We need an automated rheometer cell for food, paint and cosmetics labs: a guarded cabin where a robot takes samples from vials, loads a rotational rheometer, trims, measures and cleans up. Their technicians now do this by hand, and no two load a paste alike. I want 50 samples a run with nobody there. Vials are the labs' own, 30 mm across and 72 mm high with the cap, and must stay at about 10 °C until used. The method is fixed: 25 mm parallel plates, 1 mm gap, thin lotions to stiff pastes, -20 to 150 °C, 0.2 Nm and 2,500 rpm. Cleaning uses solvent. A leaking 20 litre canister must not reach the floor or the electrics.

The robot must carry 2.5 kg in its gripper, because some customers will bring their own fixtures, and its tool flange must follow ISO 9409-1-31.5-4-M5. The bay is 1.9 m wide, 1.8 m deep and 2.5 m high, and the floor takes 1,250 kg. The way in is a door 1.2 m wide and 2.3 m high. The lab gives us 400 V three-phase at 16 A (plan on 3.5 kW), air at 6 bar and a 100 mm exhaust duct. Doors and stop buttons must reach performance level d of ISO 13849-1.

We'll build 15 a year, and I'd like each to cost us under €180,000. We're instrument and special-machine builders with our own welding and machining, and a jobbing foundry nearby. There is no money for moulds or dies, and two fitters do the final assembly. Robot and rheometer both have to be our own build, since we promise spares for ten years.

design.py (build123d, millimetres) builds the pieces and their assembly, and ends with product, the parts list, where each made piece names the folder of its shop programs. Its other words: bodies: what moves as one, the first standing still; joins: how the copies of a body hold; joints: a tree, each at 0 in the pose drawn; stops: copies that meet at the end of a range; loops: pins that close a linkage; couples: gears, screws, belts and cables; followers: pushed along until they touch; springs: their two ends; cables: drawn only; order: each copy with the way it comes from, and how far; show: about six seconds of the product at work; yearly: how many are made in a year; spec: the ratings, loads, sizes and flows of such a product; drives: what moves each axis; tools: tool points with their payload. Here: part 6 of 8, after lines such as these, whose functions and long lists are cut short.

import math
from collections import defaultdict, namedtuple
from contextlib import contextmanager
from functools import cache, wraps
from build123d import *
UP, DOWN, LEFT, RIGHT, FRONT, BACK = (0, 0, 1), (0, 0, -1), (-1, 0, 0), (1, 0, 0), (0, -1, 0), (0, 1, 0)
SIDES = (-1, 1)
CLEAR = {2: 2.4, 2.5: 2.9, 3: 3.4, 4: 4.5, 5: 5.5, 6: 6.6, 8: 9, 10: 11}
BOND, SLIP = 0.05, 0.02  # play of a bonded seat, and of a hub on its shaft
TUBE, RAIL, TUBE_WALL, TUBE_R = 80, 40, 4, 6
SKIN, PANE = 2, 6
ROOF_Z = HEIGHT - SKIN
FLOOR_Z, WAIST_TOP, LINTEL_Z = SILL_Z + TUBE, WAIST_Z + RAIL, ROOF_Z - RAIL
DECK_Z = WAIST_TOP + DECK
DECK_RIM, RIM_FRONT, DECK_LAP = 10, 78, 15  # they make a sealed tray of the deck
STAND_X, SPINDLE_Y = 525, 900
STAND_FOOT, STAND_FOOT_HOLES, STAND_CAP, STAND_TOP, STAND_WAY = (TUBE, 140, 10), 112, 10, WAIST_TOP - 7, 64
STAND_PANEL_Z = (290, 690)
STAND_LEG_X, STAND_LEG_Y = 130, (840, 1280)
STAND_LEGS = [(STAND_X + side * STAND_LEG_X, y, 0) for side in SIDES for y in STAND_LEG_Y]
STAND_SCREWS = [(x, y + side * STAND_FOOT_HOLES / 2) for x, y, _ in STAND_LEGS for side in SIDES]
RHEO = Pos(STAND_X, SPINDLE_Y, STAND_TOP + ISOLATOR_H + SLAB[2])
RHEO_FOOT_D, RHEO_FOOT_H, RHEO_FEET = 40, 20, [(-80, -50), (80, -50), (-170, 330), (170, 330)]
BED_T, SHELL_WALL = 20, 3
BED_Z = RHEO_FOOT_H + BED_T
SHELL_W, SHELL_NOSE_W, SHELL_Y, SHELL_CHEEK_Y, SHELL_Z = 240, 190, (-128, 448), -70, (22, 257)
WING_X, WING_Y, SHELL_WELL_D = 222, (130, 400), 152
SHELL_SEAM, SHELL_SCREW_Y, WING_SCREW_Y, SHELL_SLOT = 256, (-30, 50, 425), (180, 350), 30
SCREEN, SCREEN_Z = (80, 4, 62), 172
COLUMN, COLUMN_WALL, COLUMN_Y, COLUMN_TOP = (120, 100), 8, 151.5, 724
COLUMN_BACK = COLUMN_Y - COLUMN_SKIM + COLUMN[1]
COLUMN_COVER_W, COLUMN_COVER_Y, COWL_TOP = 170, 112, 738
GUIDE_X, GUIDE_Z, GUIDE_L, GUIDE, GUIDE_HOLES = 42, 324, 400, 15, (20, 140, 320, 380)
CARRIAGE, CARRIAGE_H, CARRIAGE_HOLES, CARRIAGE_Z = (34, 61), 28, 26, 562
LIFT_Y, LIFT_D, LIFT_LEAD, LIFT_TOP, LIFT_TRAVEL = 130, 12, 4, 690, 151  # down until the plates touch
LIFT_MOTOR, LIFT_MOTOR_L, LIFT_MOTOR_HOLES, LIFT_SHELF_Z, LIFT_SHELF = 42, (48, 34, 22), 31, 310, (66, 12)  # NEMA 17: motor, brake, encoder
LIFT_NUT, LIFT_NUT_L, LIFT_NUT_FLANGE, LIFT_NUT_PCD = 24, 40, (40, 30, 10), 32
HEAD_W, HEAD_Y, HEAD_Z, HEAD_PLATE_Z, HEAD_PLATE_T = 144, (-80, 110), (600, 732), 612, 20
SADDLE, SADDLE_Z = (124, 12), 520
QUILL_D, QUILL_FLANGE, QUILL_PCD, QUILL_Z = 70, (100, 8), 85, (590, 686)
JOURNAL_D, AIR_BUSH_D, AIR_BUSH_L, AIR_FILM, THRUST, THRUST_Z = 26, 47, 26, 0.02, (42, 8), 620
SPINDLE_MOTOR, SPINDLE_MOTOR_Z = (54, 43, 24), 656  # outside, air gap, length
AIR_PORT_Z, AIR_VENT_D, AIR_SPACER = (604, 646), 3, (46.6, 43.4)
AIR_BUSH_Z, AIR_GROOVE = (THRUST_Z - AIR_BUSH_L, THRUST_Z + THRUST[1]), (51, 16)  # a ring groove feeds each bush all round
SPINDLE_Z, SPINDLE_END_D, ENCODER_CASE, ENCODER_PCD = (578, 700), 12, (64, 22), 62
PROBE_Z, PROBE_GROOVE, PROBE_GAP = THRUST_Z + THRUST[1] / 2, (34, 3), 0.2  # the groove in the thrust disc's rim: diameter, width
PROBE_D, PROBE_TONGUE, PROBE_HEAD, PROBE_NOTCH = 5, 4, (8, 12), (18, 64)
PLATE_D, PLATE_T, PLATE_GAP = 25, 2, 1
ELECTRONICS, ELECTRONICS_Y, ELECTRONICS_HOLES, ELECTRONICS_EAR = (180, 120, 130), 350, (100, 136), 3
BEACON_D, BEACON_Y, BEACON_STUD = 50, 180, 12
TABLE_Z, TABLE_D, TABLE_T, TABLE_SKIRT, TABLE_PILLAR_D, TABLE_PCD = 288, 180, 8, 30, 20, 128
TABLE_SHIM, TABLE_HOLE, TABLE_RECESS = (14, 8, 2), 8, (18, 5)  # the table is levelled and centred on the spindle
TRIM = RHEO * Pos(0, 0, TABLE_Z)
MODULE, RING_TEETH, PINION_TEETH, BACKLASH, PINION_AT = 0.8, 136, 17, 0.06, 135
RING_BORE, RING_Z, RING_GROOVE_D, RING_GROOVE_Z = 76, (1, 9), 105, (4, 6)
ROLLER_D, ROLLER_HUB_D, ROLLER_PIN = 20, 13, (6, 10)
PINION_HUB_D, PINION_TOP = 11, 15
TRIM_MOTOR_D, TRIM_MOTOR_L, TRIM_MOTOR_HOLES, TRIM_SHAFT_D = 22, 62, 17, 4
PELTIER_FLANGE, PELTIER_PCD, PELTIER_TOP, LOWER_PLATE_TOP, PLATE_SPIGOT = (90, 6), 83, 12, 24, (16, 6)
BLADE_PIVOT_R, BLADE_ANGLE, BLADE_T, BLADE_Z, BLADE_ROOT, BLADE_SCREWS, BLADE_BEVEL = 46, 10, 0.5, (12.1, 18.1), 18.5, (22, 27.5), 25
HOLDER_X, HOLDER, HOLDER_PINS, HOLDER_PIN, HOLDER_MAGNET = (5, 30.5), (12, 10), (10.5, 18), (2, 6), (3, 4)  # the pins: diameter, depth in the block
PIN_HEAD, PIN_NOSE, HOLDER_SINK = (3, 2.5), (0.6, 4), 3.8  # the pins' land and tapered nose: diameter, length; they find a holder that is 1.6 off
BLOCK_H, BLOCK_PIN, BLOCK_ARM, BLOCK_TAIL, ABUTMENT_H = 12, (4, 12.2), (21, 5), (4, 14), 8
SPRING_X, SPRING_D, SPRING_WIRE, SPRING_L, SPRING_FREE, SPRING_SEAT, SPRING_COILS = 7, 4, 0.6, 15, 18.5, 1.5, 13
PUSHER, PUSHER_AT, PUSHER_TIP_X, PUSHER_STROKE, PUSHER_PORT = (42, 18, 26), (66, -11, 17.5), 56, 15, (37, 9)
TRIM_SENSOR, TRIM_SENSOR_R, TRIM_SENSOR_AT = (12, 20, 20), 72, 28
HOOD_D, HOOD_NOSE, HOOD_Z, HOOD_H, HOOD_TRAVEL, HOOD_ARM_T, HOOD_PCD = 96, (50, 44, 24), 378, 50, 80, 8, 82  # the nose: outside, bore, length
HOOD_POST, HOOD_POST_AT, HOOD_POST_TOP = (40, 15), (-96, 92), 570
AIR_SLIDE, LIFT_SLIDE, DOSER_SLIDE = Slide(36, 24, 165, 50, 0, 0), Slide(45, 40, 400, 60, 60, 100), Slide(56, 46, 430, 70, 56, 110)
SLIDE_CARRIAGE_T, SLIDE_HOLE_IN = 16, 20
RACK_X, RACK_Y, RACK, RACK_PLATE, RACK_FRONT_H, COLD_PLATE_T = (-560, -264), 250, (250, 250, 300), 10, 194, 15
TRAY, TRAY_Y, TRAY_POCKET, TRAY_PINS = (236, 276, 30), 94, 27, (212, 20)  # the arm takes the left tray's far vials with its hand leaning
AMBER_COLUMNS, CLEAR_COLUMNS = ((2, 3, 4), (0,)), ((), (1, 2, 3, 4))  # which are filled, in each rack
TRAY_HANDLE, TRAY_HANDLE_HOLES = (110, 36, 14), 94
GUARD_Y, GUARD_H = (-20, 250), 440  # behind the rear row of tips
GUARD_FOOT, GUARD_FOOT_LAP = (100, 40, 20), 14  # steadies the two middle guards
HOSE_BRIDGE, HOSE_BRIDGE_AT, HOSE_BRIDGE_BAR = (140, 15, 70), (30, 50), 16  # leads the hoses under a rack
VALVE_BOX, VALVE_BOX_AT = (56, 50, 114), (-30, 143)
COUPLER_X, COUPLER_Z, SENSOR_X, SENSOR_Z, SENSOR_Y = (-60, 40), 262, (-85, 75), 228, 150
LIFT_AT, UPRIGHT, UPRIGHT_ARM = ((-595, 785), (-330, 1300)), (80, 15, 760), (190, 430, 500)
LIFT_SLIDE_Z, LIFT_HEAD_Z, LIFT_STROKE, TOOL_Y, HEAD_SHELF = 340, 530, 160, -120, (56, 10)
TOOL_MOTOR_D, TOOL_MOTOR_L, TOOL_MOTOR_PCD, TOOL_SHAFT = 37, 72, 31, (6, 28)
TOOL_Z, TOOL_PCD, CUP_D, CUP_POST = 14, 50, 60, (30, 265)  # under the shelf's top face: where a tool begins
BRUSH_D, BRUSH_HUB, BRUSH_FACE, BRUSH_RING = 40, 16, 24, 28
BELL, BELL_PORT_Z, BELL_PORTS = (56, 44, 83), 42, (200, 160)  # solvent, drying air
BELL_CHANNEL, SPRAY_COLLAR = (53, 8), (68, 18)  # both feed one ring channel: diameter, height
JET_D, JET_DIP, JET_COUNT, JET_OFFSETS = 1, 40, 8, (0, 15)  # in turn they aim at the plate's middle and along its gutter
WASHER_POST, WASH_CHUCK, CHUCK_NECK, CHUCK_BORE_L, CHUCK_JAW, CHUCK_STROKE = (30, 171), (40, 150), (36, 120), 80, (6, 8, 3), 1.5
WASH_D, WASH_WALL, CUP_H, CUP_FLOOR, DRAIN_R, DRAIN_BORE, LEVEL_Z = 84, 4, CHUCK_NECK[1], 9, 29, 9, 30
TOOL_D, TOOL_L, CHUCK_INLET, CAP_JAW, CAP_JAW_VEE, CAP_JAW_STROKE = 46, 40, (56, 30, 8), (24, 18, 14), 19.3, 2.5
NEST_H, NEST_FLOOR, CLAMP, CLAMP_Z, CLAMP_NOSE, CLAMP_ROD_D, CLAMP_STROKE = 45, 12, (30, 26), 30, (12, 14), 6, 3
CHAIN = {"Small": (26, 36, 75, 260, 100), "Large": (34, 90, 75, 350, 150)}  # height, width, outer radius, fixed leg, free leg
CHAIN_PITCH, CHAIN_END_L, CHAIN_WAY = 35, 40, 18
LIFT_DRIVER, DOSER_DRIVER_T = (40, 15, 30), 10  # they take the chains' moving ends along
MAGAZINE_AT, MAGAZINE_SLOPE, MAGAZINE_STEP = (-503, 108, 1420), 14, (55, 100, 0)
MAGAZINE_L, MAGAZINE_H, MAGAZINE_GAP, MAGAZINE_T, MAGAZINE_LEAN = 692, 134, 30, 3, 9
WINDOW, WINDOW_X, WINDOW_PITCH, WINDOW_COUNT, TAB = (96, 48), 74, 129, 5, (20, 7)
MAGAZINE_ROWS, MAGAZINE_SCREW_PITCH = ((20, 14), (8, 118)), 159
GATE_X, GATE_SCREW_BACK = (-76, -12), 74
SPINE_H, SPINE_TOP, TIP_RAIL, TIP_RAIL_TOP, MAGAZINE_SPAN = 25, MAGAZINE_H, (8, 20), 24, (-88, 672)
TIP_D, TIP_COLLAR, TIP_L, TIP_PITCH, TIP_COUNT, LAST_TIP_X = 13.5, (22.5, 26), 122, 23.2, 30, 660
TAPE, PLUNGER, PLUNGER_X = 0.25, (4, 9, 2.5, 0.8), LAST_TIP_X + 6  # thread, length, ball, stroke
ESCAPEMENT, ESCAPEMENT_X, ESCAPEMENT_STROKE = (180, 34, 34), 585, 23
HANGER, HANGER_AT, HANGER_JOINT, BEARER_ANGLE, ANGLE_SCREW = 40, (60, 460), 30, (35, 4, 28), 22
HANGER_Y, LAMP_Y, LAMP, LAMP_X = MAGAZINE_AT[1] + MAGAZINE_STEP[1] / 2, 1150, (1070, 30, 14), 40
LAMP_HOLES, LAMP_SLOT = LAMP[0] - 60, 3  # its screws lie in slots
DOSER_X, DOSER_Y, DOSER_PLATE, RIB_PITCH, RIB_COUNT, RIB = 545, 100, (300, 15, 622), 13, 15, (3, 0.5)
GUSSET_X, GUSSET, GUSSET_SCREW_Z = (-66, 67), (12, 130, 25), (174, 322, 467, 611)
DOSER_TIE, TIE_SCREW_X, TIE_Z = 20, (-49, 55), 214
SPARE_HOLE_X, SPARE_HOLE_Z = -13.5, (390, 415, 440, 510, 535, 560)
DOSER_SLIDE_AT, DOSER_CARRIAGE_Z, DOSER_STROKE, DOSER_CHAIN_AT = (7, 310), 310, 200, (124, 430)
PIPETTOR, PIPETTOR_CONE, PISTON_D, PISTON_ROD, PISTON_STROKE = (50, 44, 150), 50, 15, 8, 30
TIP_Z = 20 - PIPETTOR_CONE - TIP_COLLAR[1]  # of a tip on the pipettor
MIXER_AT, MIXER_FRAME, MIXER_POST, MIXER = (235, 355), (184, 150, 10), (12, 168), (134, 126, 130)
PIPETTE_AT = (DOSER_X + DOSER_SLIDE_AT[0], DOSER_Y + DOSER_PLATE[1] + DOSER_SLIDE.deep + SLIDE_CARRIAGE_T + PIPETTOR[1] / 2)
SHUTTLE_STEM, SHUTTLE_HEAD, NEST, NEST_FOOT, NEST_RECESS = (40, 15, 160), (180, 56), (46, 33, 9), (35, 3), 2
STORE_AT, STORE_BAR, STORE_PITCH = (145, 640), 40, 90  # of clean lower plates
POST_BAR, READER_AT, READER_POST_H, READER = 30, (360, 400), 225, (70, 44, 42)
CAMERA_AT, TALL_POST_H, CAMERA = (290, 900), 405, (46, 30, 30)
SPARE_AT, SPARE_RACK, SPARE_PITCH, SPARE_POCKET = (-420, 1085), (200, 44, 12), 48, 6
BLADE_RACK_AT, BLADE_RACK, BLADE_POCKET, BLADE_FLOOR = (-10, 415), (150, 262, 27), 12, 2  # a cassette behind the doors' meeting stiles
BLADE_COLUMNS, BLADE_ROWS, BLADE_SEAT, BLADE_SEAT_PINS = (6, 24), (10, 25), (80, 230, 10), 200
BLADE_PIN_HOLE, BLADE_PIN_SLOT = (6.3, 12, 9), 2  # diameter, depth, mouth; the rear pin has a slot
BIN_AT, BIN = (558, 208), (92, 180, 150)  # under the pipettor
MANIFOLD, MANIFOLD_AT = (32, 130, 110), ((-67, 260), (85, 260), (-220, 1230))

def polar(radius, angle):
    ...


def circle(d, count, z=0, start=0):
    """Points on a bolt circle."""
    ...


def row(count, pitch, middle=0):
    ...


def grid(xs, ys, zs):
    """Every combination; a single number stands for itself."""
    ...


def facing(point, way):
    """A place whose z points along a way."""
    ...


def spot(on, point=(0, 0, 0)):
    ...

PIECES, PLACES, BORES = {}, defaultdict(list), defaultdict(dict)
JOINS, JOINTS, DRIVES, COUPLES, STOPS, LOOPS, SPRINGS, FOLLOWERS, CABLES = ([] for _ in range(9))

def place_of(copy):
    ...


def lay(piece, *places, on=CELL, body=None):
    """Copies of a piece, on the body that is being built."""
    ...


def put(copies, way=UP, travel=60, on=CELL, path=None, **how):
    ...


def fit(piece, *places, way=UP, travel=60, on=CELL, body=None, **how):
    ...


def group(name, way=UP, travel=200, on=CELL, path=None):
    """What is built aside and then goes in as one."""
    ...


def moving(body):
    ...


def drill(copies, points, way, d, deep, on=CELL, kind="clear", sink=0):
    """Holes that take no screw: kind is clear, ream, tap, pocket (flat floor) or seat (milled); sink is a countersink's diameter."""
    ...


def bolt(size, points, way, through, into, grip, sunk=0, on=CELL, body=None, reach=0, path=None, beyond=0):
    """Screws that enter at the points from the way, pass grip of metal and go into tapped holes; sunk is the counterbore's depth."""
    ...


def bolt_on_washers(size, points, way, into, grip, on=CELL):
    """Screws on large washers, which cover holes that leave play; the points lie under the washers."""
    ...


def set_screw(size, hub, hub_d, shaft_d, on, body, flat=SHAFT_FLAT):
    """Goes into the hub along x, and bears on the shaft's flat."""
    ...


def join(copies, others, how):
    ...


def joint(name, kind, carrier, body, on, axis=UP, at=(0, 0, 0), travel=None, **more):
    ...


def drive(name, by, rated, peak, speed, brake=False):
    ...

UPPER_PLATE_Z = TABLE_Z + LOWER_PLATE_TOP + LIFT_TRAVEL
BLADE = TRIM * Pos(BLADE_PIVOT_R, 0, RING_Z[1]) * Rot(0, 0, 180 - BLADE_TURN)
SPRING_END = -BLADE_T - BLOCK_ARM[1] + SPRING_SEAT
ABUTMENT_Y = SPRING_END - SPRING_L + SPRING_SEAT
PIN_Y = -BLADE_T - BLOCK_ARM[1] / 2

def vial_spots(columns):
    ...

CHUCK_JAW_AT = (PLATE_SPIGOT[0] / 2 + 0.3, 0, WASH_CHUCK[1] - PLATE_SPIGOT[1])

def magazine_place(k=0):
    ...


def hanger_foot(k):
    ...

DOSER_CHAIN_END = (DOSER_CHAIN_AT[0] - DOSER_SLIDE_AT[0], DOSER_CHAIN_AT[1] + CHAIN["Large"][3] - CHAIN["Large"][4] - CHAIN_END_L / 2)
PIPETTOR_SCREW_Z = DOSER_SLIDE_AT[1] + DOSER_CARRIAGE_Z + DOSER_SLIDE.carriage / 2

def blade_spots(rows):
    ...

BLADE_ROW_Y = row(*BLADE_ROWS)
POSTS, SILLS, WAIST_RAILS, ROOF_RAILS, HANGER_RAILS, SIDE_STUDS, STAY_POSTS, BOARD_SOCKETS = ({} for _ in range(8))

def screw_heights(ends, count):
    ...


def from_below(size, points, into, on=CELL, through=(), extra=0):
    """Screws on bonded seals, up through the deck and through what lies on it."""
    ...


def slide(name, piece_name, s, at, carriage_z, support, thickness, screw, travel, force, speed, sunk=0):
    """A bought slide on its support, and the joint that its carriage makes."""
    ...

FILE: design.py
def build_stand():
    """Four legs on two bearers of their own, joined by shear panels."""
    floor, legs = FLOOR_Z + SKIN, []
    top, middle = floor + STAND_FOOT[2], sum(STAND_LEG_Y) / 2
    for k, (x, y, _) in enumerate(STAND_LEGS):
        with group(f"stand leg {k + 1}", UP, 20):
            leg, foot, cap = fit("Stand leg", (x, y, top)), fit("Stand foot", (x, y, floor), way=DOWN), fit("Stand cap", (x, y, STAND_TOP - STAND_CAP))
        join(leg, foot + cap, "weld")
        drill(cap, [(x, y, STAND_TOP)], UP, 10, STAND_CAP, kind="tap")
        bolt("Cap M6x25", [(*point, top) for point in STAND_SCREWS[2 * k:2 * k + 2]], UP, foot + ["Rear pan-1"], [], STAND_FOOT[2] + SKIN)
        legs += leg
    length, width = STAND_LEG_Y[1] - STAND_LEG_Y[0], 2 * STAND_LEG_X
    faces = (("Stand side", 0, width, legs[2:]), ("Stand end", 90, length, legs[1::2]), ("Stand side", 180, width, legs[:2]), ("Stand end", 270, length, legs[::2]))
    for name, turn, deep, pair in faces:
        at = Pos(STAND_X, middle, 0) * Rot(0, 0, turn) * Pos((deep + TUBE) / 2, 0, 0)
        panel = fit(name, way=RIGHT, travel=10, on=at)
        for leg in pair:
            y = spot(at.inverse() * place_of(leg))[1]
            bolt("Button M4x10", grid(SKIN, y, screw_heights(STAND_PANEL_Z, 3)), RIGHT, panel, [leg], SKIN, on=at)


PILLAR_SPOTS = circle(TABLE_PCD, 3, 0, 90)

def build_rheometer_frame():
    """Goes in through the doors before the arm stands in its way."""
    isolators = fit("Isolator", *[(x, y, STAND_TOP) for x, y, _ in STAND_LEGS])
    join(fit("Stand gaiter", *[(x, y, DECK_Z) for x, y, _ in STAND_LEGS]), ["Rear deck-1"], "press")
    slab = fit("Slab", RHEO, path=[(0, 0, 60), (-80, 0, 0)])
    join(slab, isolators, "glue")
    feet = fit("Rheometer foot", *[(x, y, 0) for x, y in RHEO_FEET], on=RHEO)
    with group("rheometer frame", path=[(0, 0, 60), (-60, 0, 0)]):
        bed = fit("Rheometer bed", (0, 0, RHEO_FOOT_H), on=RHEO)
        column = fit("Rheometer column", (0, COLUMN_BACK - COLUMN[1] / 2, BED_Z), on=RHEO)
        pillars = fit("Table pillar", *[(x, y, BED_Z) for x, y, _ in PILLAR_SPOTS], on=RHEO)
        for pillar, (x, y, _) in zip(pillars, PILLAR_SPOTS):
            bolt("Cap M6x25", [(x, y, RHEO_FOOT_H)], DOWN, bed, [pillar], BED_T, 7, RHEO)
        post = fit("Hood post", (*HOOD_POST_AT, BED_Z), on=RHEO)
        bolt("Cap M6x25", grid(row(2, 22, HOOD_POST_AT[0]), HOOD_POST_AT[1], RHEO_FOOT_H), DOWN, bed, post, BED_T, 7, RHEO)
    join(column, bed, "weld")
    bolt("Cap M8x55", [(x, y, BED_Z) for x, y in RHEO_FEET], UP, bed, slab, BED_Z, on=RHEO)
    return bed, column, pillars, post


def build_rheometer(bed, column, pillars, post):
    electronics = fit("Rheometer electronics", (0, ELECTRONICS_Y, BED_Z), on=RHEO)
    ears = grid(row(2, ELECTRONICS_HOLES[0]), row(2, ELECTRONICS_HOLES[1], ELECTRONICS_Y), BED_Z + ELECTRONICS_EAR)
    bolt("Cap M5x14", ears, UP, electronics, bed, ELECTRONICS_EAR, on=RHEO, reach=ELECTRONICS[2])
    cover, rear, middle = fit("Base cover", RHEO, travel=COLUMN_TOP), fit("Rear cover", RHEO, travel=SHELL_Z[1]), RHEO_FOOT_H + BED_T / 2 + 2
    bolt("Button M4x12", grid(row(2, SHELL_W / 2), SHELL_Y[1], middle), BACK, rear, bed, SHELL_WALL, on=RHEO)
    join(fit("Screen", (0, SHELL_Y[0] + 1, SCREEN_Z), way=FRONT, on=RHEO), cover, "glue")
    for side in SIDES:
        bolt("Button M4x12", grid(side * SHELL_W / 2, SHELL_SCREW_Y, middle), (side, 0, 0), cover + rear, bed, SHELL_WALL, on=RHEO)
        wing = fit("Wing cover", Pos(0, sum(WING_Y) / 2, 0) * Rot(0, 0, 90 - 90 * side), on=RHEO)
        bolt("Button M4x12", grid(side * WING_X, WING_SCREW_Y, middle), (side, 0, 0), wing, bed, SHELL_WALL, on=RHEO)
    build_trimmer(pillars)

    at = RHEO * Pos(HOOD_POST_AT[0], HOOD_POST_AT[1] - HOOD_POST[1] / 2, HOOD_Z + HOOD_H + HOOD_ARM_T - HOOD_TRAVEL - 6)
    carriage = slide("hood", "Air slide", AIR_SLIDE, at, HOOD_TRAVEL + 6, post, HOOD_POST[1], "Cap M5x25", (-HOOD_TRAVEL, 0), 90, 100)
    JOINTS[-1]["after"] = {"blade lift": PUSHER_STROKE}
    with moving("hood"):
        with group("hood", FRONT, 150):
            hood, insert = fit("Hood", (0, 0, HOOD_Z), on=RHEO), fit("Hood insert", (0, 0, HOOD_Z), on=RHEO)
            join(insert, hood, "glue")
            arm = fit("Hood arm", (0, 0, HOOD_Z + HOOD_H), on=RHEO)
            bolt("Cap M4x16", circle(HOOD_PCD, 3, HOOD_Z + HOOD_H + HOOD_ARM_T), UP, arm, hood, HOOD_ARM_T, on=RHEO)
        bolt("Cap M4x16", grid(row(2, 22), -AIR_SLIDE.deep - SLIDE_CARRIAGE_T / 2, HOOD_TRAVEL + 6 - HOOD_ARM_T), DOWN, arm, carriage, HOOD_ARM_T, on=at)
    build_head(column)
    back = COLUMN_BACK + SHELL_WALL
    with group("cowl", BACK, 160):
        cowl = fit("Column cover", RHEO)
        fit("Beacon", (0, BEACON_Y, COWL_TOP), on=RHEO)
        fit("Beacon nut", facing((0, BEACON_Y, COWL_TOP - SHELL_WALL), DOWN), way=DOWN, on=RHEO)
    bolt("Button M5x12", grid(0, back, (GUIDE_Z, HEAD_Z[1] - 60)), BACK, cowl, column, SHELL_WALL, on=RHEO)
    drill(cowl, [(0, BEACON_Y, COWL_TOP)], UP, CLEAR[8], SHELL_WALL, RHEO)


def blade_in_holder(at, way):
    with group(f"blade {len(PLACES['Blade holder']) + 1}", way, 30, at):
        holder, blade = fit("Blade holder", at), fit("Trim blade", way=BACK, on=at)
        bolt("Cap M2x4", grid(BLADE_SCREWS, 0, sum(BLADE_Z) / 2), BACK, blade, holder, BLADE_T, on=at)
    drill(holder, grid(HOLDER_PINS, PIN_Y, BLADE_Z[0]), DOWN, PIN_HEAD[0] + 0.03, HOLDER[1], at, "ream", HOLDER_SINK)
    return holder, blade


def build_trimmer(pillars):
    pinion_at = TRIM * Rot(0, 0, PINION_AT) * Pos(MODULE * (RING_TEETH + PINION_TEETH) / 2, 0, 0)
    fit("Table shim", *[(x, y, -TABLE_T - TABLE_SHIM[2]) for x, y, _ in PILLAR_SPOTS], travel=40, on=TRIM)
    with group("trimmer", UP, 90):
        table = fit("Trim table", TRIM)
        peltier = fit("Peltier plate", TRIM, way=DOWN)
        bolt("Cap M3x12", circle(PELTIER_PCD, 3, -TABLE_T - PELTIER_FLANGE[1], 30), DOWN, peltier, table, PELTIER_FLANGE[1], on=TRIM, reach=50)
        motor, shaft = lay("Trim motor", (0, 0, -TABLE_T), on=pinion_at), lay("Trim motor shaft", (0, 0, -TABLE_T), on=pinion_at, body="trim pinion")
        put(motor + shaft, DOWN)
        drill(table, [(0, 0, 0)], UP, 10, TABLE_T, pinion_at)
        bolt("Cap M2x8", circle(TRIM_MOTOR_HOLES, 2, 0, 90), UP, table, motor, TABLE_T, 3, pinion_at)
    drill(table, PILLAR_SPOTS, UP, TABLE_HOLE, TABLE_T, TRIM)
    drill(table, PILLAR_SPOTS, UP, *TABLE_RECESS, TRIM, "pocket")
    for pillar, (x, y, _) in zip(pillars, PILLAR_SPOTS):
        bolt_on_washers("Button M5x25", [(x, y, -TABLE_RECESS[1])], UP, [pillar], TABLE_T - TABLE_RECESS[1] + TABLE_SHIM[2], TRIM)
    wheel = fit("Trim ring", TRIM, body="trim ring")
    pinion = fit("Trim pinion", on=pinion_at, body="trim pinion")
    set_screw("Set M3x3", pinion, PINION_HUB_D, TRIM_SHAFT_D, pinion_at * Pos(0, 0, PINION_TOP - 3), "trim pinion")
    joint("trim pinion", "hinge", "frame", "trim pinion", pinion_at)
    joint("trim ring", "hinge", "frame", "trim ring", TRIM, at=(0, 0, sum(RING_Z) / 2))
    COUPLES.append({"follows": "trim pinion", "drive": "trim ring", "ratio": -RING_TEETH / PINION_TEETH, "between": pinion + wheel})
    drive("trim ring", motor + shaft, 1.8, 3, 65)
    for k, (x, y, _) in enumerate(circle(RING_GROOVE_D + ROLLER_D + 0.1, 3, 0, 60)):
        name = f"trim roller {k + 1}"
        fit("Trim roller", (x, y, 0), way=(x / 60, y / 60, 0), travel=20, on=TRIM, body=name)
        join(fit("Roller screw", (x, y, 0), travel=25, on=TRIM), table, "glue")  # thread lock
        drill(table, [(x, y, 0)], UP, 5, TABLE_T, TRIM, "tap")
        joint(name, "hinge", "frame", name, TRIM, at=(x, y, ROLLER_PIN[1] / 2))

    at = TRIM * Rot(0, 0, TRIM_SENSOR_AT) * Pos(TRIM_SENSOR_R, 0, 0)
    bolt("Cap M3x20", grid(0, row(2, TRIM_SENSOR[1] - 8), TRIM_SENSOR[2]), UP, fit("Trim sensor", at), table, TRIM_SENSOR[2], 6, at)
    drill(table, [(0, 0, 0)], UP, 4, TABLE_T, at)

    plate = fit("Lower plate", (0, 0, PELTIER_TOP), on=TRIM)
    join(plate, peltier, "press")  # an air collet grips the spigot all round and lets it go again
    spring_z, stop_x = BLOCK_H / 2 - 2, -BLOCK_TAIL[0] / 2 - 1.1  # the pin catches the block only when no plate is in
    stop = fit("Blade stop", (stop_x, 8, -6), on=BLADE, body="trim ring")
    drill(wheel, [(stop_x, 8, 0)], UP, 2, RING_Z[1] - RING_Z[0], BLADE, "ream")
    drill(wheel, [(0, 0, 0)], UP, 3, RING_Z[1] - RING_Z[0], BLADE, "tap")
    join(stop, wheel, "press")
    top, (pin_d, pin_deep), middle = BLADE_Z[0], HOLDER_PIN, sum(HOLDER_PINS) / 2
    with group("blade block", UP, 40), moving("blade"):
        lever = fit("Blade block", BLADE)
        for name, x in zip(("Diamond pin", "Holder pin"), HOLDER_PINS):
            join(fit(name, (x, PIN_Y, top), travel=15, on=BLADE), lever, "glue")  # retaining compound
        magnet = fit("Holder magnet", (middle, PIN_Y, top - HOLDER_MAGNET[1]), travel=15, on=BLADE)
        join(magnet, lever, "glue")
    drill(lever, grid(HOLDER_PINS, PIN_Y, top), UP, pin_d, pin_deep, BLADE, "ream")
    drill(lever, [(middle, PIN_Y, top)], UP, HOLDER_MAGNET[0] + BOND, HOLDER_MAGNET[1], BLADE, "pocket")
    drill(lever, [(0, 0, BLOCK_H + 0.1)], UP, BLOCK_PIN[0] + 0.03, BLOCK_H, BLADE, "ream")
    with moving("trim ring"):
        join(fit("Blade pivot", BLADE, travel=25), wheel, "glue")  # thread lock
        spring = fit("Blade spring", facing((SPRING_X, SPRING_END, spring_z), FRONT), way=FRONT, travel=5, on=BLADE)
        abutment = fit("Spring abutment", way=FRONT, travel=5, on=BLADE)
        bolt("Cap M3x16", [(SPRING_X + 6.5, ABUTMENT_Y - 3.25, ABUTMENT_H)], UP, abutment, wheel, ABUTMENT_H, on=BLADE)
    with moving("blade"):
        holder, blade = blade_in_holder(BLADE, UP)
    join(holder, magnet, "magnet")
    drill(lever, [(SPRING_X, SPRING_END - SPRING_SEAT, spring_z)], FRONT, SPRING_D + 0.6, SPRING_SEAT, BLADE, "pocket")
    drill(abutment, [(SPRING_X, ABUTMENT_Y, spring_z)], BACK, SPRING_D + 0.6, SPRING_SEAT, BLADE, "pocket")
    joint("blade", "hinge", "trim ring", "blade", BLADE, at=(0, 0, BLOCK_H / 2), travel=(-25, 0))
    STOPS.append({"joint": "blade", "at": 0, "between": blade + plate})
    SPRINGS.append({"copy": spring[0], "from": ["trim ring", spot(BLADE, (SPRING_X, SPRING_END - SPRING_L, spring_z))], "to": ["blade", spot(BLADE, (SPRING_X, SPRING_END, spring_z))]})
    at = TRIM * Pos(*PUSHER_AT[:2], 0)
    cylinder, piston = lay("Blade cylinder", at), lay("Blade cylinder rod", (0, 0, PUSHER_AT[2]), on=at, body="blade lift")
    put(cylinder + piston)
    bolt("Cap M3x20", [(4, 5.5, PUSHER[2]), (10, -5.5, PUSHER[2])], UP, cylinder, table, PUSHER[2], 10, at)
    joint("blade lift", "slide", "frame", "blade lift", at, LEFT, (0, 0, PUSHER_AT[2]), (0, PUSHER_STROKE))
    drive("blade lift", cylinder + piston, 13, 13, 100)
    FOLLOWERS.append({"joint": "blade", "between": lever + piston, "toward": 1})


def build_head(column):
    """Guides, ball screw and the measuring head."""
    at = RHEO * Pos(0, LIFT_Y, LIFT_SHELF_Z)
    with group("lift drive", UP, COLUMN_TOP - SHELL_Z[1] + 20):
        motor, screw = lay("Lift motor", at), lay("Lift screw", at, body="lift screw")
        nut = lay("Lift nut", (0, LIFT_Y, HEAD_PLATE_Z), on=RHEO, body="head")
        put(motor + screw + nut)
        shelf = fit("Lift shelf", way=FRONT, on=at)
        bolt("Cap M3x16", grid(row(2, LIFT_MOTOR_HOLES), row(2, LIFT_MOTOR_HOLES), LIFT_SHELF[1]), UP, shelf, motor, LIFT_SHELF[1], on=at)
    deep = COLUMN_Y - LIFT_Y + LIFT_MOTOR / 2 + 3
    bolt("Cap M5x55", grid(row(2, LIFT_SHELF[0] - 14), COLUMN_Y - LIFT_Y - deep, LIFT_SHELF[1] / 2), FRONT, shelf, column, deep, on=at, path=[(0, -60, 0), (0, 0, 40), (0, -20, 0)])
    carriages = []
    for x in row(2, 2 * GUIDE_X):
        rail, carriage = lay("Guide rail", (x, COLUMN_Y, GUIDE_Z), on=RHEO), lay("Guide carriage", (x, COLUMN_Y, CARRIAGE_Z), on=RHEO, body="head")
        put(rail + carriage, FRONT, 20)
        bolt("Cap M4x16", grid(x, COLUMN_Y - GUIDE, [GUIDE_Z + z for z in GUIDE_HOLES]), FRONT, rail, column, GUIDE, 5.3, RHEO, path=[(0, -40, 0), (0, 0, GUIDE_L + 40)])
        carriages += carriage
    joint("head lift", "slide", "frame", "head", RHEO, at=(0, COLUMN_Y, CARRIAGE_Z), travel=(-LIFT_TRAVEL, 0))
    joint("lift screw", "hinge", "frame", "lift screw", at)
    COUPLES.append({"follows": "lift screw", "drive": "head lift", "ratio": -360 / LIFT_LEAD, "between": screw + nut, "unit": True})
    drive("head lift", motor + screw, 400, 600, 30, brake=True)

    face, top = COLUMN_Y - CARRIAGE_H, HEAD_PLATE_Z + HEAD_PLATE_T
    with moving("head"):
        saddle = fit("Head saddle", (0, face, 0), way=FRONT, travel=40, on=RHEO)
        for x, carriage in zip(row(2, 2 * GUIDE_X), carriages):
            bolt("Cap M4x12", grid(row(2, CARRIAGE_HOLES, x), face - SADDLE[1], row(2, CARRIAGE_HOLES, CARRIAGE_Z)), FRONT, saddle, [carriage], SADDLE[1], 4.5, RHEO)
        plate = fit("Head plate", (0, 0, HEAD_PLATE_Z), travel=130, on=RHEO)
        bolt("Cap M6x35", grid(row(2, SADDLE[0] - 30), face - SADDLE[1] / 2, top), UP, plate, saddle, HEAD_PLATE_T, on=RHEO)
        bolt("Cap M4x20", circle(LIFT_NUT_PCD, 2, HEAD_PLATE_Z - LIFT_NUT_FLANGE[2]), DOWN, nut, plate, LIFT_NUT_FLANGE[2], on=RHEO * Pos(0, LIFT_Y, 0), reach=CARRIAGE[1] + 40)
        with group("measuring drive", UP, 190):
            housing = fit("Spindle housing", RHEO)
            lower = fit("Air bearing", (0, 0, AIR_BUSH_Z[0]), travel=100, on=RHEO)
            spindle = fit("Spindle", RHEO, travel=120, body="spindle")
            spacer = fit("Bearing spacer", (0, 0, THRUST_Z), travel=90, on=RHEO)
            upper = fit("Air bearing", Pos(0, 0, AIR_BUSH_Z[1] + AIR_BUSH_L) * Rot(180, 0, 0), travel=90, on=RHEO)
            magnets, windings = lay("Spindle rotor", (0, 0, SPINDLE_MOTOR_Z), on=RHEO, body="spindle"), lay("Spindle stator", (0, 0, SPINDLE_MOTOR_Z), on=RHEO)
            put(magnets + windings)
            case, disc = lay("Spindle encoder case", (0, 0, QUILL_Z[1]), on=RHEO), lay("Spindle encoder disc", (0, 0, QUILL_Z[1]), on=RHEO, body="spindle")
            put(case + disc)
            bolt("Cap M3x8", circle(ENCODER_PCD, 3, QUILL_Z[1] + 3), UP, case, housing, 3, on=RHEO, reach=20)
            probe = fit("Force probe", (0, 0, PROBE_Z), way=BACK, travel=25, on=RHEO)
            coupling = fit("Quick coupling", (0, 0, SPINDLE_Z[0]), way=DOWN, on=RHEO, body="spindle")
            geometry = fit("Upper plate", (0, 0, UPPER_PLATE_Z), way=DOWN, on=RHEO, body="spindle")
        drill(spindle, [(0, 0, SPINDLE_Z[0])], DOWN, 8, 13, RHEO, "tap")
        drill(housing, [(0, QUILL_D / 2, PROBE_Z)], BACK, PROBE_D, (QUILL_D - AIR_BUSH_D) / 2 + 0.5, RHEO, "ream")
        drill(spacer, [(0, AIR_SPACER[0] / 2, PROBE_Z)], BACK, PROBE_D + 0.2, (AIR_SPACER[0] - AIR_SPACER[1]) / 2 + 0.5, RHEO)
        ports = grid(QUILL_D / 2, 0, AIR_PORT_Z)
        drill(housing, ports, RIGHT, 5, (QUILL_D - AIR_GROOVE[0]) / 2 + 0.5, RHEO, "tap")
        for wall, d, bore in ((housing, QUILL_D, AIR_BUSH_D), (spacer, *AIR_SPACER)):  # the spent air leaves from between the bearings
            drill(wall, [(-d / 2, 0, PROBE_Z)], LEFT, AIR_VENT_D, (d - bore) / 2 + 0.5, RHEO)
        join(coupling, spindle, "glue")  # thread lock: the spindle turns both ways
        join(lower + upper + windings + probe, housing, "glue")
        join(magnets + disc, spindle, "glue")
        join(geometry, coupling, "snap")
        bolt("Cap M5x20", circle(QUILL_PCD, 4, top + QUILL_FLANGE[1], 45), UP, housing, plate, QUILL_FLANGE[1], on=RHEO, reach=60)
        fit("Air fitting", *(facing(p, RIGHT) for p in ports), way=RIGHT, travel=20, on=RHEO)
        cover = fit("Head cover", RHEO, travel=140)
        for side in SIDES:
            bolt("Button M4x12", grid(side * HEAD_W / 2, (-20, 70), HEAD_PLATE_Z + HEAD_PLATE_T / 2), (side, 0, 0), cover, plate, SHELL_WALL, on=RHEO)
    STOPS.append({"joint": "head lift", "at": -LIFT_TRAVEL, "between": geometry + ["Lower plate-1"]})  # zero gap
    joint("spindle", "hinge", "head", "spindle", RHEO, at=(0, 0, THRUST_Z))
    drive("spindle", windings + magnets, 0.23, 0.5, 18000)


def build_rack(k):
    at, (wide, deep, high) = Pos(RACK_X[k], RACK_Y, DECK_Z), RACK
    xs = row(2, wide - RACK_PLATE)
    from_below("Cap M6x35", grid(row(2, HOSE_BRIDGE[0] - HOSE_BRIDGE_BAR, HOSE_BRIDGE_AT[0]), HOSE_BRIDGE_AT[1], 0), fit("Hose bridge", (*HOSE_BRIDGE_AT, 0), on=at), at)
    with group(f"rack {k + 1}", UP, HOSE_BRIDGE[2] + 20):
        sides = fit("Rack side", *grid(xs, 0, 0), on=at)
        front = fit("Rack front", way=FRONT, on=at)
        bolt("Cap M4x16", grid(xs, 0, (high - RACK_FRONT_H + 20, high - 40)), FRONT, front, sides, RACK_PLATE, 4.5, at)
        box = fit("Valve box", (VALVE_BOX_AT[0], 0, VALVE_BOX_AT[1]), way=FRONT, on=at)
        bolt("Cap M5x20", grid(VALVE_BOX_AT[0], RACK_PLATE, row(2, 50, VALVE_BOX_AT[1] + 10)), BACK, front, box, RACK_PLATE, on=at)
        fit("Hose coupling", *(Pos(x, 0, COUPLER_Z) * Rot(0, -25, 0) * Rot(90, 0, 0) for x in COUPLER_X), way=FRONT, on=at)
        fit("Probe socket", *(facing((x, 0, SENSOR_Z), FRONT) for x in SENSOR_X), way=FRONT, on=at)
        drill(front, grid(COUPLER_X, 0, COUPLER_Z), FRONT, 10, RACK_PLATE, at, "tap")
        drill(front, grid(SENSOR_X, 0, SENSOR_Z), FRONT, 8, RACK_PLATE, at, "tap")
        cold = fit("Cold plate", (0, 0, high), on=at)
        bolt("Cap M5x20", grid(xs, (50, deep - 30), high), UP, cold, sides, COLD_PLATE_T, 6, at)
        probes = grid(SENSOR_X, SENSOR_Y, high - COLD_PLATE_T)
        drill(cold, probes, DOWN, 8, RACK_PLATE + 2, at, "tap")
        fit("Rack probe", *(facing(p, DOWN) for p in probes), way=DOWN, travel=20, on=at)
        pin_spots = grid(row(2, TRAY_PINS[0]), TRAY_Y + TRAY_PINS[1], high)
        join(fit("Tray pin", *[(x, y, z - 10) for x, y, z in pin_spots], on=at), cold, "press")
        drill(cold, pin_spots, UP, 6, 10, at, "ream")
        for side, plate in zip(SIDES, sides):
            guard = fit("Rack guard", (side * (wide + PANE) / 2, 0, 0), way=(side, 0, 0), on=at)
            bolt("Button M5x12", grid(side * (wide / 2 + PANE), deep / 2, (60, high - 60)), (side, 0, 0), guard, [plate], PANE, on=at)
    from_below("Cap M6x35", grid(xs, (40, 160), 0), sides, at)
    with group(f"tray {k + 1}"):
        tray = fit("Vial tray", (0, TRAY_Y, high), on=at)
        handle = fit("Tray handle", (0, TRAY_Y, high + TRAY[2] / 2), way=FRONT, on=at)
        bolt("Cap M5x25", grid(row(2, TRAY_HANDLE_HOLES), TRAY_Y - TRAY_HANDLE[1] + 6, high + TRAY[2] / 2), FRONT, handle, tray, TRAY_HANDLE[1] - 6, 15, at)
        for name, columns in (("Amber vial", AMBER_COLUMNS[k]), ("Pale vial", CLEAR_COLUMNS[k])):
            spots = [(x, TRAY_Y + y, high + TRAY[2] - TRAY_POCKET) for x, y in vial_spots(columns)]
            if spots:
                join(fit(name, *spots, on=at), tray, "rests")
                fit("Vial cap", *spots, on=at)
    drill(tray, pin_spots, DOWN, 6.2, TRAY[2], at)
    join(tray, cold, "rests")


def build_wash_cup(post, at):
    with group("wash bowl", UP, 20):
        chuck, jaw = lay("Wash chuck", at), lay("Wash chuck jaw", CHUCK_JAW_AT, on=at, body="wash chuck")
        put(chuck + jaw)
        bowl = at * Pos(0, 0, WASH_CHUCK[1] - CUP_H)
        pot = fit("Wash cup", bowl, travel=CUP_H + 10)
    drill(post, [(0, 0, 0)], UP, 10, 15, at, "tap")
    join(pot + post, chuck, "glue")  # sealed all round; thread lock
    for name, point, way, thread, wall in (("Drain fitting", (DRAIN_R, 0, 0), DOWN, 12, CUP_FLOOR), ("Level probe", (-WASH_D / 2, 0, LEVEL_Z), LEFT, 6, WASH_WALL + 0.5)):
        drill(pot, [point], way, thread, wall, bowl, "tap")
        fit(name, facing(point, way), way=way, travel=20, on=bowl)
    joint("wash chuck", "slide", "frame", "wash chuck", at, LEFT, CHUCK_JAW_AT, (0, CHUCK_STROKE))
    drive("wash chuck", chuck + jaw, 170, 170, 50)


def build_brush(down):
    brush = fit("Wash brush", (0, 0, TOOL_Z), on=down, body="washer")
    set_screw("Set M4x16", brush, BRUSH_D, TOOL_SHAFT[0], down * Pos(0, 0, TOOL_SHAFT[1] - 6), "washer")
    with group("spray bell", UP, 60, down):
        bell, collar = fit("Splash bell", (0, 0, HEAD_SHELF[1]), on=down), fit("Spray collar", (0, 0, BELL_PORT_Z), travel=BELL[2], on=down)
    join(collar, bell, "weld")
    out, up = polar(1, JET_DIP)
    for k in range(JET_COUNT):  # from the channel's floor, inward and down
        aside = JET_OFFSETS[k % 2]
        outer, inner = (math.sqrt(d ** 2 / 4 - aside ** 2) for d in (BELL_CHANNEL[0], BELL[1]))
        drill(bell, [(outer + out, aside, BELL_PORT_Z - up)], (out, 0, -up), JET_D, (outer - inner) / out + 2.2, down * Rot(0, 0, 360 * k / JET_COUNT))
    for angle in BELL_PORTS:
        port = down * Rot(0, 0, angle) * facing((SPRAY_COLLAR[0] / 2, 0, BELL_PORT_Z), RIGHT)
        drill(collar, [(0, 0, 0)], UP, 5, (SPRAY_COLLAR[0] - BELL[0]) / 2 + 0.5, port, "tap")
        fit("Solvent fitting", travel=20, on=port)
    return bell


def build_cap_chuck(down):
    chuck, inlet, jaws = lay("Cap chuck", down, body="decapper"), lay("Cap chuck inlet", (0, 0, HEAD_SHELF[1]), on=down), []
    for name, turn in (("cap jaw", 0), ("second cap jaw", 180)):
        at = down * Rot(0, 0, turn) * Pos(0, 0, TOOL_L)
        jaws += lay("Cap chuck jaw", at, body=name)
        joint(name, "slide", "decapper", name, at, LEFT, (CAP_JAW_VEE, 0, 0), (0, CAP_JAW_STROKE))
        drive(name, chuck + jaws[-1:], 100, 100, 50)
    put(chuck + inlet + jaws, on=down)
    set_screw("Set M4x16", chuck, TOOL_D, TOOL_SHAFT[0], down * Pos(0, 0, TOOL_SHAFT[1] - 6), "decapper")
    return inlet


def build_vial_nest(post, at):
    nest, port = fit("Vial nest", at), at * facing((-CUP_D / 2, 0, CLAMP_Z), LEFT)
    bolt("Cap M6x25", [(0, 0, NEST_FLOOR)], UP, nest, post, NEST_FLOOR, 6.5, at, reach=60)
    drill(nest, [(0, 0, 0)], UP, CLAMP_NOSE[0], CLAMP_NOSE[1] + 2.2, port, "tap")
    clamp = put(lay("Vial clamp", port) + lay("Vial clamp rod", port, body="vial clamp"), LEFT, 30)
    joint("vial clamp", "slide", "frame", "vial clamp", port, DOWN, travel=(0, CLAMP_STROKE))
    drive("vial clamp", clamp, 170, 170, 50)


def build_lift_station(k):
    """The washer rinses, brushes and dries either measuring plate over its cup; the decapper turns the cap off a vial that is clamped in its nest."""
    name, at, hand = ("washer", "decapper")[k], Pos(*LIFT_AT[k], DECK_Z), (1, -1)[k]
    upright = fit("Lift upright", Pos(0, UPRIGHT[1] / 2, 0) * Rot(0, 0, 180 * k), on=at)
    from_below("Cap M8x35", grid(row(2, UPRIGHT[0] - 24), UPRIGHT[1] / 2, 0), upright, at)
    carriage = slide(f"{name} lift", "Lift slide", LIFT_SLIDE, at * Pos(0, 0, LIFT_SLIDE_Z), LIFT_HEAD_Z - LIFT_SLIDE_Z, upright, UPRIGHT[1], "Cap M6x25", (-LIFT_STROKE, 0), 150, 200)
    high, wide, r, fixed, free = CHAIN["Small"]
    x, z = -hand * (UPRIGHT_ARM[0] - 4), UPRIGHT_ARM[1] + 10
    chain = fit("Small cable chain", Pos(x, -wide / 2, z) * Rot(0, 0, 180 * k), way=FRONT, on=at)
    bolt("Cap M4x20", [(x + hand * 13, UPRIGHT[1], z + 15)], BACK, upright, chain, UPRIGHT[1], on=at)
    post = fit(("Washer post", "Cup post")[k], (0, TOOL_Y, 0), on=at)
    from_below("Cap M8x35", [(0, TOOL_Y, 0)], post, at)
    (build_wash_cup, build_vial_nest)[k](post, at * Pos(0, TOOL_Y, (WASHER_POST, CUP_POST)[k][1]))
    down = at * Pos(0, TOOL_Y, LIFT_HEAD_Z) * Rot(180, 0, 0)
    joint(name, "hinge", f"{name} lift", name, down)
    with moving(f"{name} lift"):
        with group(f"{name} head", FRONT, 100):
            shelf = fit("Tool shelf", (0, 0, LIFT_HEAD_Z), on=at)
            motor, shaft = lay("Tool motor", down), lay("Tool motor shaft", down, body=name)
            put(motor + shaft)
            bolt("Cap M3x12", circle(TOOL_MOTOR_PCD, 3, HEAD_SHELF[1]), UP, shelf, motor, HEAD_SHELF[1], 4, down)
            collar = (build_brush, build_cap_chuck)[k](down)
            bolt("Cap M3x16", circle(TOOL_PCD, 4, 0, 45), DOWN, shelf, collar, HEAD_SHELF[1], on=down)
        bolt("Cap M5x20", grid(row(2, 28), -LIFT_SLIDE.deep - SLIDE_CARRIAGE_T / 2, LIFT_HEAD_Z - HEAD_SHELF[1]), DOWN, shelf, carriage, HEAD_SHELF[1], on=at, reach=80)
        length, t, _ = LIFT_DRIVER
        end = at * Pos(x + hand * (2 * r - high / 2), -wide / 2, z + fixed - free - CHAIN_END_L / 2) * Rot(0, 180 * k, 0)
        middle = at * Pos(-hand * (LIFT_SLIDE.w + length) / 2, -LIFT_SLIDE.deep - t / 2, LIFT_HEAD_Z + 45) * Rot(0, 180 * k, 0)
        with group(f"{name} chain end", FRONT, 40):
            driver, bracket = fit("Lift driver", middle), fit("Small chain end", end, way=BACK)
            bolt("Cap M4x20", [(spot(middle.inverse() * end)[0], -t / 2, 0)], FRONT, driver, bracket, t, on=middle)
        bolt("Cap M4x50", grid(-length / 2, -0.5, row(2, 18)), LEFT, driver, carriage, length, on=middle)
    drive(name, motor + shaft, 2, 4, 720)

def build_magazines():
    bearers, angles, slope, t = [], defaultdict(list), magazine_place(), BEARER_ANGLE[1]
    for k, name in enumerate(("Short hanger", "Long hanger")):
        x, y, z = hanger_foot(k)
        with group(name.lower(), DOWN, 60):
            post, knuckle = fit(name, (x, y, z)), fit("Hanger joint", (x, y, z - HANGER_JOINT), way=DOWN)
        drill(post, [(x, y, z)], DOWN, 8, 15, kind="tap")
        bolt("Cap M8x35", [(x, y, ROOF_Z)], UP, HANGER_RAILS[0], post, RAIL, RAIL - TUBE_WALL)
        middle = (HANGER_AT[k], MAGAZINE_STEP[1] / 2, SPINE_TOP)
        bearers.append(fit("Magazine bearer", middle, way=DOWN, on=slope))
        bolt("Cap M8x55", [middle], DOWN, bearers[k], knuckle, HANGER, 9, slope)
        for n in range(2):
            for side in SIDES:
                at = slope * Pos(HANGER_AT[k] + side * HANGER / 2, n * MAGAZINE_STEP[1], SPINE_TOP) * Rot(0, 0, 90 - 90 * side)
                angles[n] += fit("Bearer angle", way=RIGHT, travel=60, on=at)
                bolt("Cap M5x14", [(t, 0, ANGLE_SCREW)], RIGHT, angles[n][-1:], bearers[k], t, on=at, reach=40)
    for k in (1, 0):
        at, name = magazine_place(k), ("front escapement", "rear escapement")[k]
        with group(f"magazine {k + 1}", on=at, path=[(0, 0, -3), (0, -300, 0)]):
            spine = fit("Magazine spine", on=at)
            for side in SIDES:
                y, out = side * (MAGAZINE_GAP + MAGAZINE_T) / 2, (0, side, 0)
                plates = fit("Magazine side", (0, y, 0), way=out, on=at) + fit("Magazine gate", (0, y, 0), way=out, on=at)
                face, middle = side * (MAGAZINE_GAP / 2 + MAGAZINE_T), (0, side * (MAGAZINE_GAP - TIP_RAIL[0]) / 2, 0)
                with group(f"tip rail {len(PLACES['Tip rail']) + 1}", DOWN, 60, at):
                    rail = fit("Tip rail", middle, on=at)
                    join(fit("Slide tape", middle, on=at), rail, "glue")
                for (x, z), into in zip(MAGAZINE_ROWS, (rail, spine)):
                    bolt("Button M4x10", grid([x + n * MAGAZINE_SCREW_PITCH for n in range(WINDOW_COUNT)], face, z), out, plates[:1], into, MAGAZINE_T, on=at)
                    bolt("Button M4x10", [(x - GATE_SCREW_BACK, face, z)], out, plates[1:], into, MAGAZINE_T, on=at)
                ball = (PLUNGER_X, side * (MAGAZINE_GAP / 2 - TIP_RAIL[0]), MAGAZINE_ROWS[0][1])
                drill(plates[:1], [(PLUNGER_X, face, ball[2])], out, CLEAR[PLUNGER[0]], MAGAZINE_T, at)
                drill(rail, [(PLUNGER_X, side * MAGAZINE_GAP / 2, ball[2])], out, PLUNGER[0], TIP_RAIL[0] + 1, at, "tap")
                join(fit("Tip plunger", facing(ball, (0, -side, 0)), way=out, travel=20, on=at), rail, "glue")  # thread lock
            case, finger = lay("Escapement", (ESCAPEMENT_X, 0, SPINE_TOP), on=at), lay("Escapement finger", (ESCAPEMENT_X, 0, SPINE_TOP), on=at, body=name)
            put(case + finger, RIGHT, 60, at)
            bolt("Cap M5x40", grid((ESCAPEMENT_X + 14, ESCAPEMENT_X + 74), 0, SPINE_TOP + ESCAPEMENT[2]), UP, case, spine, ESCAPEMENT[2], 5.5, at)
            tips = [(LAST_TIP_X - n * TIP_PITCH, 0, TIP_RAIL_TOP + TAPE) for n in range(TIP_COUNT)]
            fit("Pipette tip", *tips, way=LEFT, travel=MAGAZINE_L + 100, on=at)
        for angle in angles[k]:
            bolt("Cap M5x14", [(ANGLE_SCREW, 0, t)], UP, [angle], spine, t, on=place_of(angle))
        joint(name, "slide", "frame", name, at, RIGHT, (MAGAZINE_L, 0, SPINE_TOP), (0, ESCAPEMENT_STROKE))
        drive(name, case + finger, 55, 55, 100)


def build_doser():
    at, (wide, t, high) = Pos(DOSER_X, DOSER_Y, DECK_Z), DOSER_PLATE
    with group("doser"):
        plate, gussets = fit("Doser plate", on=at), fit("Doser gusset", *grid(GUSSET_X, t, 0), way=BACK, on=at)
        bolt("Button M5x25", grid(GUSSET_X, 0, GUSSET_SCREW_Z), FRONT, plate, gussets, t, 1, at)
        drill(plate, grid(SPARE_HOLE_X, 0, SPARE_HOLE_Z), FRONT, 4, t, at)  # for other dosers
        bolt("Button M5x25", grid(TIE_SCREW_X, 0, TIE_Z), FRONT, plate, fit("Doser tie", (0, t, TIE_Z), way=BACK, on=at), t, 1, at)
        back = at * Pos(DOSER_SLIDE_AT[0], t, DOSER_SLIDE_AT[1]) * Rot(0, 0, 180)
        carriage = slide("doser lift", "Doser slide", DOSER_SLIDE, back, DOSER_CARRIAGE_Z, plate, t, "Cap M5x20", (-DOSER_STROKE, 0), 200, 200, 6)
        JOINTS[-1]["after"] = {"shuttle": -HOOD_TRAVEL}  # right down, it drops its tip into the bin
        chain = fit("Large cable chain", Pos(DOSER_CHAIN_AT[0], t, DOSER_CHAIN_AT[1]) * Rot(0, 0, 90), way=BACK, on=at)
        bolt("Cap M4x12", grid(row(2, 30, DOSER_CHAIN_AT[0]), 0, DOSER_CHAIN_AT[1] + 15), FRONT, plate, chain, t, 6, at)
        face = -DOSER_SLIDE.deep - SLIDE_CARRIAGE_T
        barrel = back * Pos(0, face - PIPETTOR[1] / 2, DOSER_CARRIAGE_Z + DOSER_SLIDE.carriage - PIPETTOR[2])
        with moving("doser lift"):
            case, piston = lay("Pipettor", barrel), lay("Pipettor piston", barrel, body="piston")
            put(case + piston, FRONT, on=back)
            behind, (x, z) = Pos(PIPETTE_AT[0], PIPETTE_AT[1] + PIPETTOR[1] / 2, DECK_Z), DOSER_CHAIN_END
            with group("doser chain end", BACK, 60):
                driver = fit("Doser driver", behind)
                bracket = fit("Large chain end", Pos(x, DOSER_DRIVER_T + CHAIN["Large"][0] / 2, z) * Rot(0, 0, 90), way=BACK, on=behind)
                bolt("Cap M4x16", grid(row(2, 50, x), 0, z), FRONT, driver, bracket, DOSER_DRIVER_T, on=behind)
            bolt("Cap M4x60", grid(row(2, 34), DOSER_DRIVER_T, PIPETTOR_SCREW_Z), BACK, driver + case, carriage, DOSER_DRIVER_T + PIPETTOR[1], on=behind)
            tip, plunger = lay("Mounted tip", (0, 0, TIP_Z), on=barrel), lay("Tip piston", (0, 0, TIP_Z), on=barrel, body="piston")
            put(tip + plunger, DOWN)
            join(tip, case, "press")
            join(plunger, piston, "snap")
    from_below("Cap M6x35", grid(row(2, wide - 50), t / 2, 0), plate, at)
    from_below("Cap M6x35", grid(GUSSET_X, t + GUSSET[1] - 20, 0), gussets, at)
    joint("piston", "slide", "doser lift", "piston", barrel, travel=(0, PISTON_STROKE))
    drive("piston", case + piston, 80, 120, 20)


def build_imagers():
    for post_name, name, place, high, size, turn in (("Reader post", "Code reader", READER_AT, READER_POST_H, READER, 150), ("Tall post", "Trim camera", CAMERA_AT, TALL_POST_H, CAMERA, 0)):
        at = Pos(*place, DECK_Z)
        post = fit(post_name, path=[(0, 0, 12), (0, -160, 0)], on=at)
        from_below("Cap M8x35", [(0, 0, 0)], post, at)
        bolt("Cap M5x40", [(0, 0, high + size[2])], UP, fit(name, Pos(0, 0, high) * Rot(0, 0, turn), on=at), post, size[2], size[2] - 27, at)


def build_shuttle():
    level, carriage_z = SHUTTLE_STEM[2] + SHUTTLE_HEAD[1] / 2, HOOD_TRAVEL + 6
    beside = AIR_SLIDE.deep + SLIDE_CARRIAGE_T + 2
    at = Pos(PIPETTE_AT[0] - beside, PIPETTE_AT[1] + carriage_z + (AIR_SLIDE.carriage - AIR_SLIDE.length) / 2, DECK_Z) * Rot(0, 0, 90)
    stand = fit("Shuttle stand", on=at)
    from_below("Cap M6x35", grid(row(2, 22), SHUTTLE_STEM[1] / 2, 0), stand, at)
    lying = at * Pos(AIR_SLIDE.length / 2, 0, level) * Rot(0, -90, 0)
    carriage = slide("shuttle", "Air slide", AIR_SLIDE, lying, carriage_z, stand, SHUTTLE_STEM[1], "Cap M5x25", (-HOOD_TRAVEL, 0), 90, 100)
    seat = Pos(*PIPETTE_AT, DECK_Z + level + AIR_SLIDE.w / 2)
    with moving("shuttle"):
        bolt("Cap M4x12", grid(-8, row(2, 14), NEST[2]), UP, fit("Plate nest", on=seat), carriage, NEST[2], 4.5, seat, reach=NEST[1])
    join(fit("Waste bin", (*BIN_AT, DECK_Z), path=[(0, BIN[1] + 20, 0), (0, 0, 2 * DECK_RIM)]), ["Front deck-1"], "rests")


def build_manifolds():
    for x, y in MANIFOLD_AT:
        from_below("Cap M6x35", grid(x, row(2, MANIFOLD[1] - 30, y), DECK_Z), fit("Valve manifold", (x, y, DECK_Z), travel=450))


def build_stores():
    """Clean lower plates, upper plates and blades."""
    at, top = Pos(*STORE_AT, DECK_Z), SHUTTLE_STEM[2] + SHUTTLE_HEAD[1]
    stand = fit("Shuttle stand", on=at)
    from_below("Cap M6x35", grid(row(2, 22), SHUTTLE_STEM[1] / 2, 0), stand, at)
    store, seats = fit("Plate store", (0, 0, top), way=FRONT, on=at), grid(row(2, STORE_PITCH), -STORE_BAR / 2, top)
    bolt("Cap M5x25", grid(row(2, AIR_SLIDE.length - 2 * SLIDE_HOLE_IN), SHUTTLE_STEM[1], top - SHUTTLE_HEAD[1] / 2), BACK, stand, store, SHUTTLE_STEM[1], on=at)
    drill(store, seats, UP, PLATE_SPIGOT[0] + 0.5, STORE_BAR, at)
    join(fit("Lower plate", seats[0], on=at), store, "rests")

    racks = {}
    for name, place, size in (("Spare rack", SPARE_AT, SPARE_RACK), ("Cassette seat", BLADE_RACK_AT, BLADE_SEAT)):
        at = Pos(*place, DECK_Z)
        post = fit("Reader post", on=at)
        from_below("Cap M8x35", [(0, 0, 0)], post, at)
        racks[name] = fit(name, (0, 0, READER_POST_H), on=at), at * Pos(0, 0, READER_POST_H + size[2])
        bolt("Cap M4x16", grid(0, row(2, POST_BAR - 12), 0), UP, racks[name][0], post, size[2], size[2] - 5.5, racks[name][1])
    rack, top = racks["Spare rack"]
    drill(rack, grid(row(4, SPARE_PITCH), 0, 0), UP, PLATE_D + 0.5, SPARE_POCKET, top, "pocket")
    join(fit("Upper plate", (row(4, SPARE_PITCH)[-1], 0, -SPARE_POCKET), on=top), rack, "rests")
    (seat, at), pins = racks["Cassette seat"], grid(0, row(2, BLADE_SEAT_PINS), 0)
    drill(seat, pins, UP, 6, BLADE_SEAT[2], at, "ream")
    join(fit("Tray pin", *[(x, y, -BLADE_SEAT[2]) for x, y, _ in pins], on=at), seat, "press")
    rack, top = fit("Blade rack", travel=20, on=at), at * Pos(0, 0, BLADE_RACK[2])
    drill(rack, pins[:1], DOWN, *BLADE_PIN_HOLE[:2], at, "pocket", BLADE_PIN_HOLE[2])
    join(rack, seat, "rests")
    upright = Rot(0, 90, 0) * Pos(-HOLDER_X[1], BLADE_T + HOLDER[0] / 2, -BLADE_Z[0] - HOLDER[1] / 2)
    for x, y in blade_spots([min(BLADE_ROW_Y)]):
        join(blade_in_holder(top * Pos(x, y, -BLADE_POCKET) * upright, LEFT)[0], rack, "rests")


def build_small_stations():
    at = Pos(sum(RACK_X) / 2, RACK_Y + GUARD_Y[0], DECK_Z)
    from_below("Cap M6x35", grid(row(2, GUARD_FOOT[0] - 24), -GUARD_FOOT_LAP, 0), fit("Guard foot", at, path=[(0, -GUARD_FOOT[1], 0), (0, 0, 2 * DECK_RIM)]), at)
    at, (wide, deep, t) = Pos(*MIXER_AT, DECK_Z), MIXER_FRAME
    corners = grid(row(2, wide - 18), row(2, deep - 18), 0)
    base = fit("Mixer base", on=at)
    from_below("Cap M6x50", grid(row(2, 70), 0, 0), fit("Mixer", (0, 0, t), on=at), at, base, t)
    posts = fit("Mixer post", *[(x, y, t) for x, y, _ in corners], on=at)
    for post, corner in zip(posts, corners):
        from_below("Cap M6x50", [corner], [post], at, base, t)
    top = fit("Mixer top", (0, 0, t + MIXER_POST[1]), on=at)
    for post, (x, y, _) in zip(posts, corners):
        bolt("Cap M5x20", [(x, y, 2 * t + MIXER_POST[1])], UP, top, [post], t, on=at)
    fit("Light bar", (LAMP_X, LAMP_Y, LINTEL_Z), way=DOWN)
    bolt("Cap M4x20", grid(row(2, LAMP_HOLES, LAMP_X), LAMP_Y, LINTEL_Z - LAMP[2]), DOWN, [], HANGER_RAILS[1], LAMP[2])
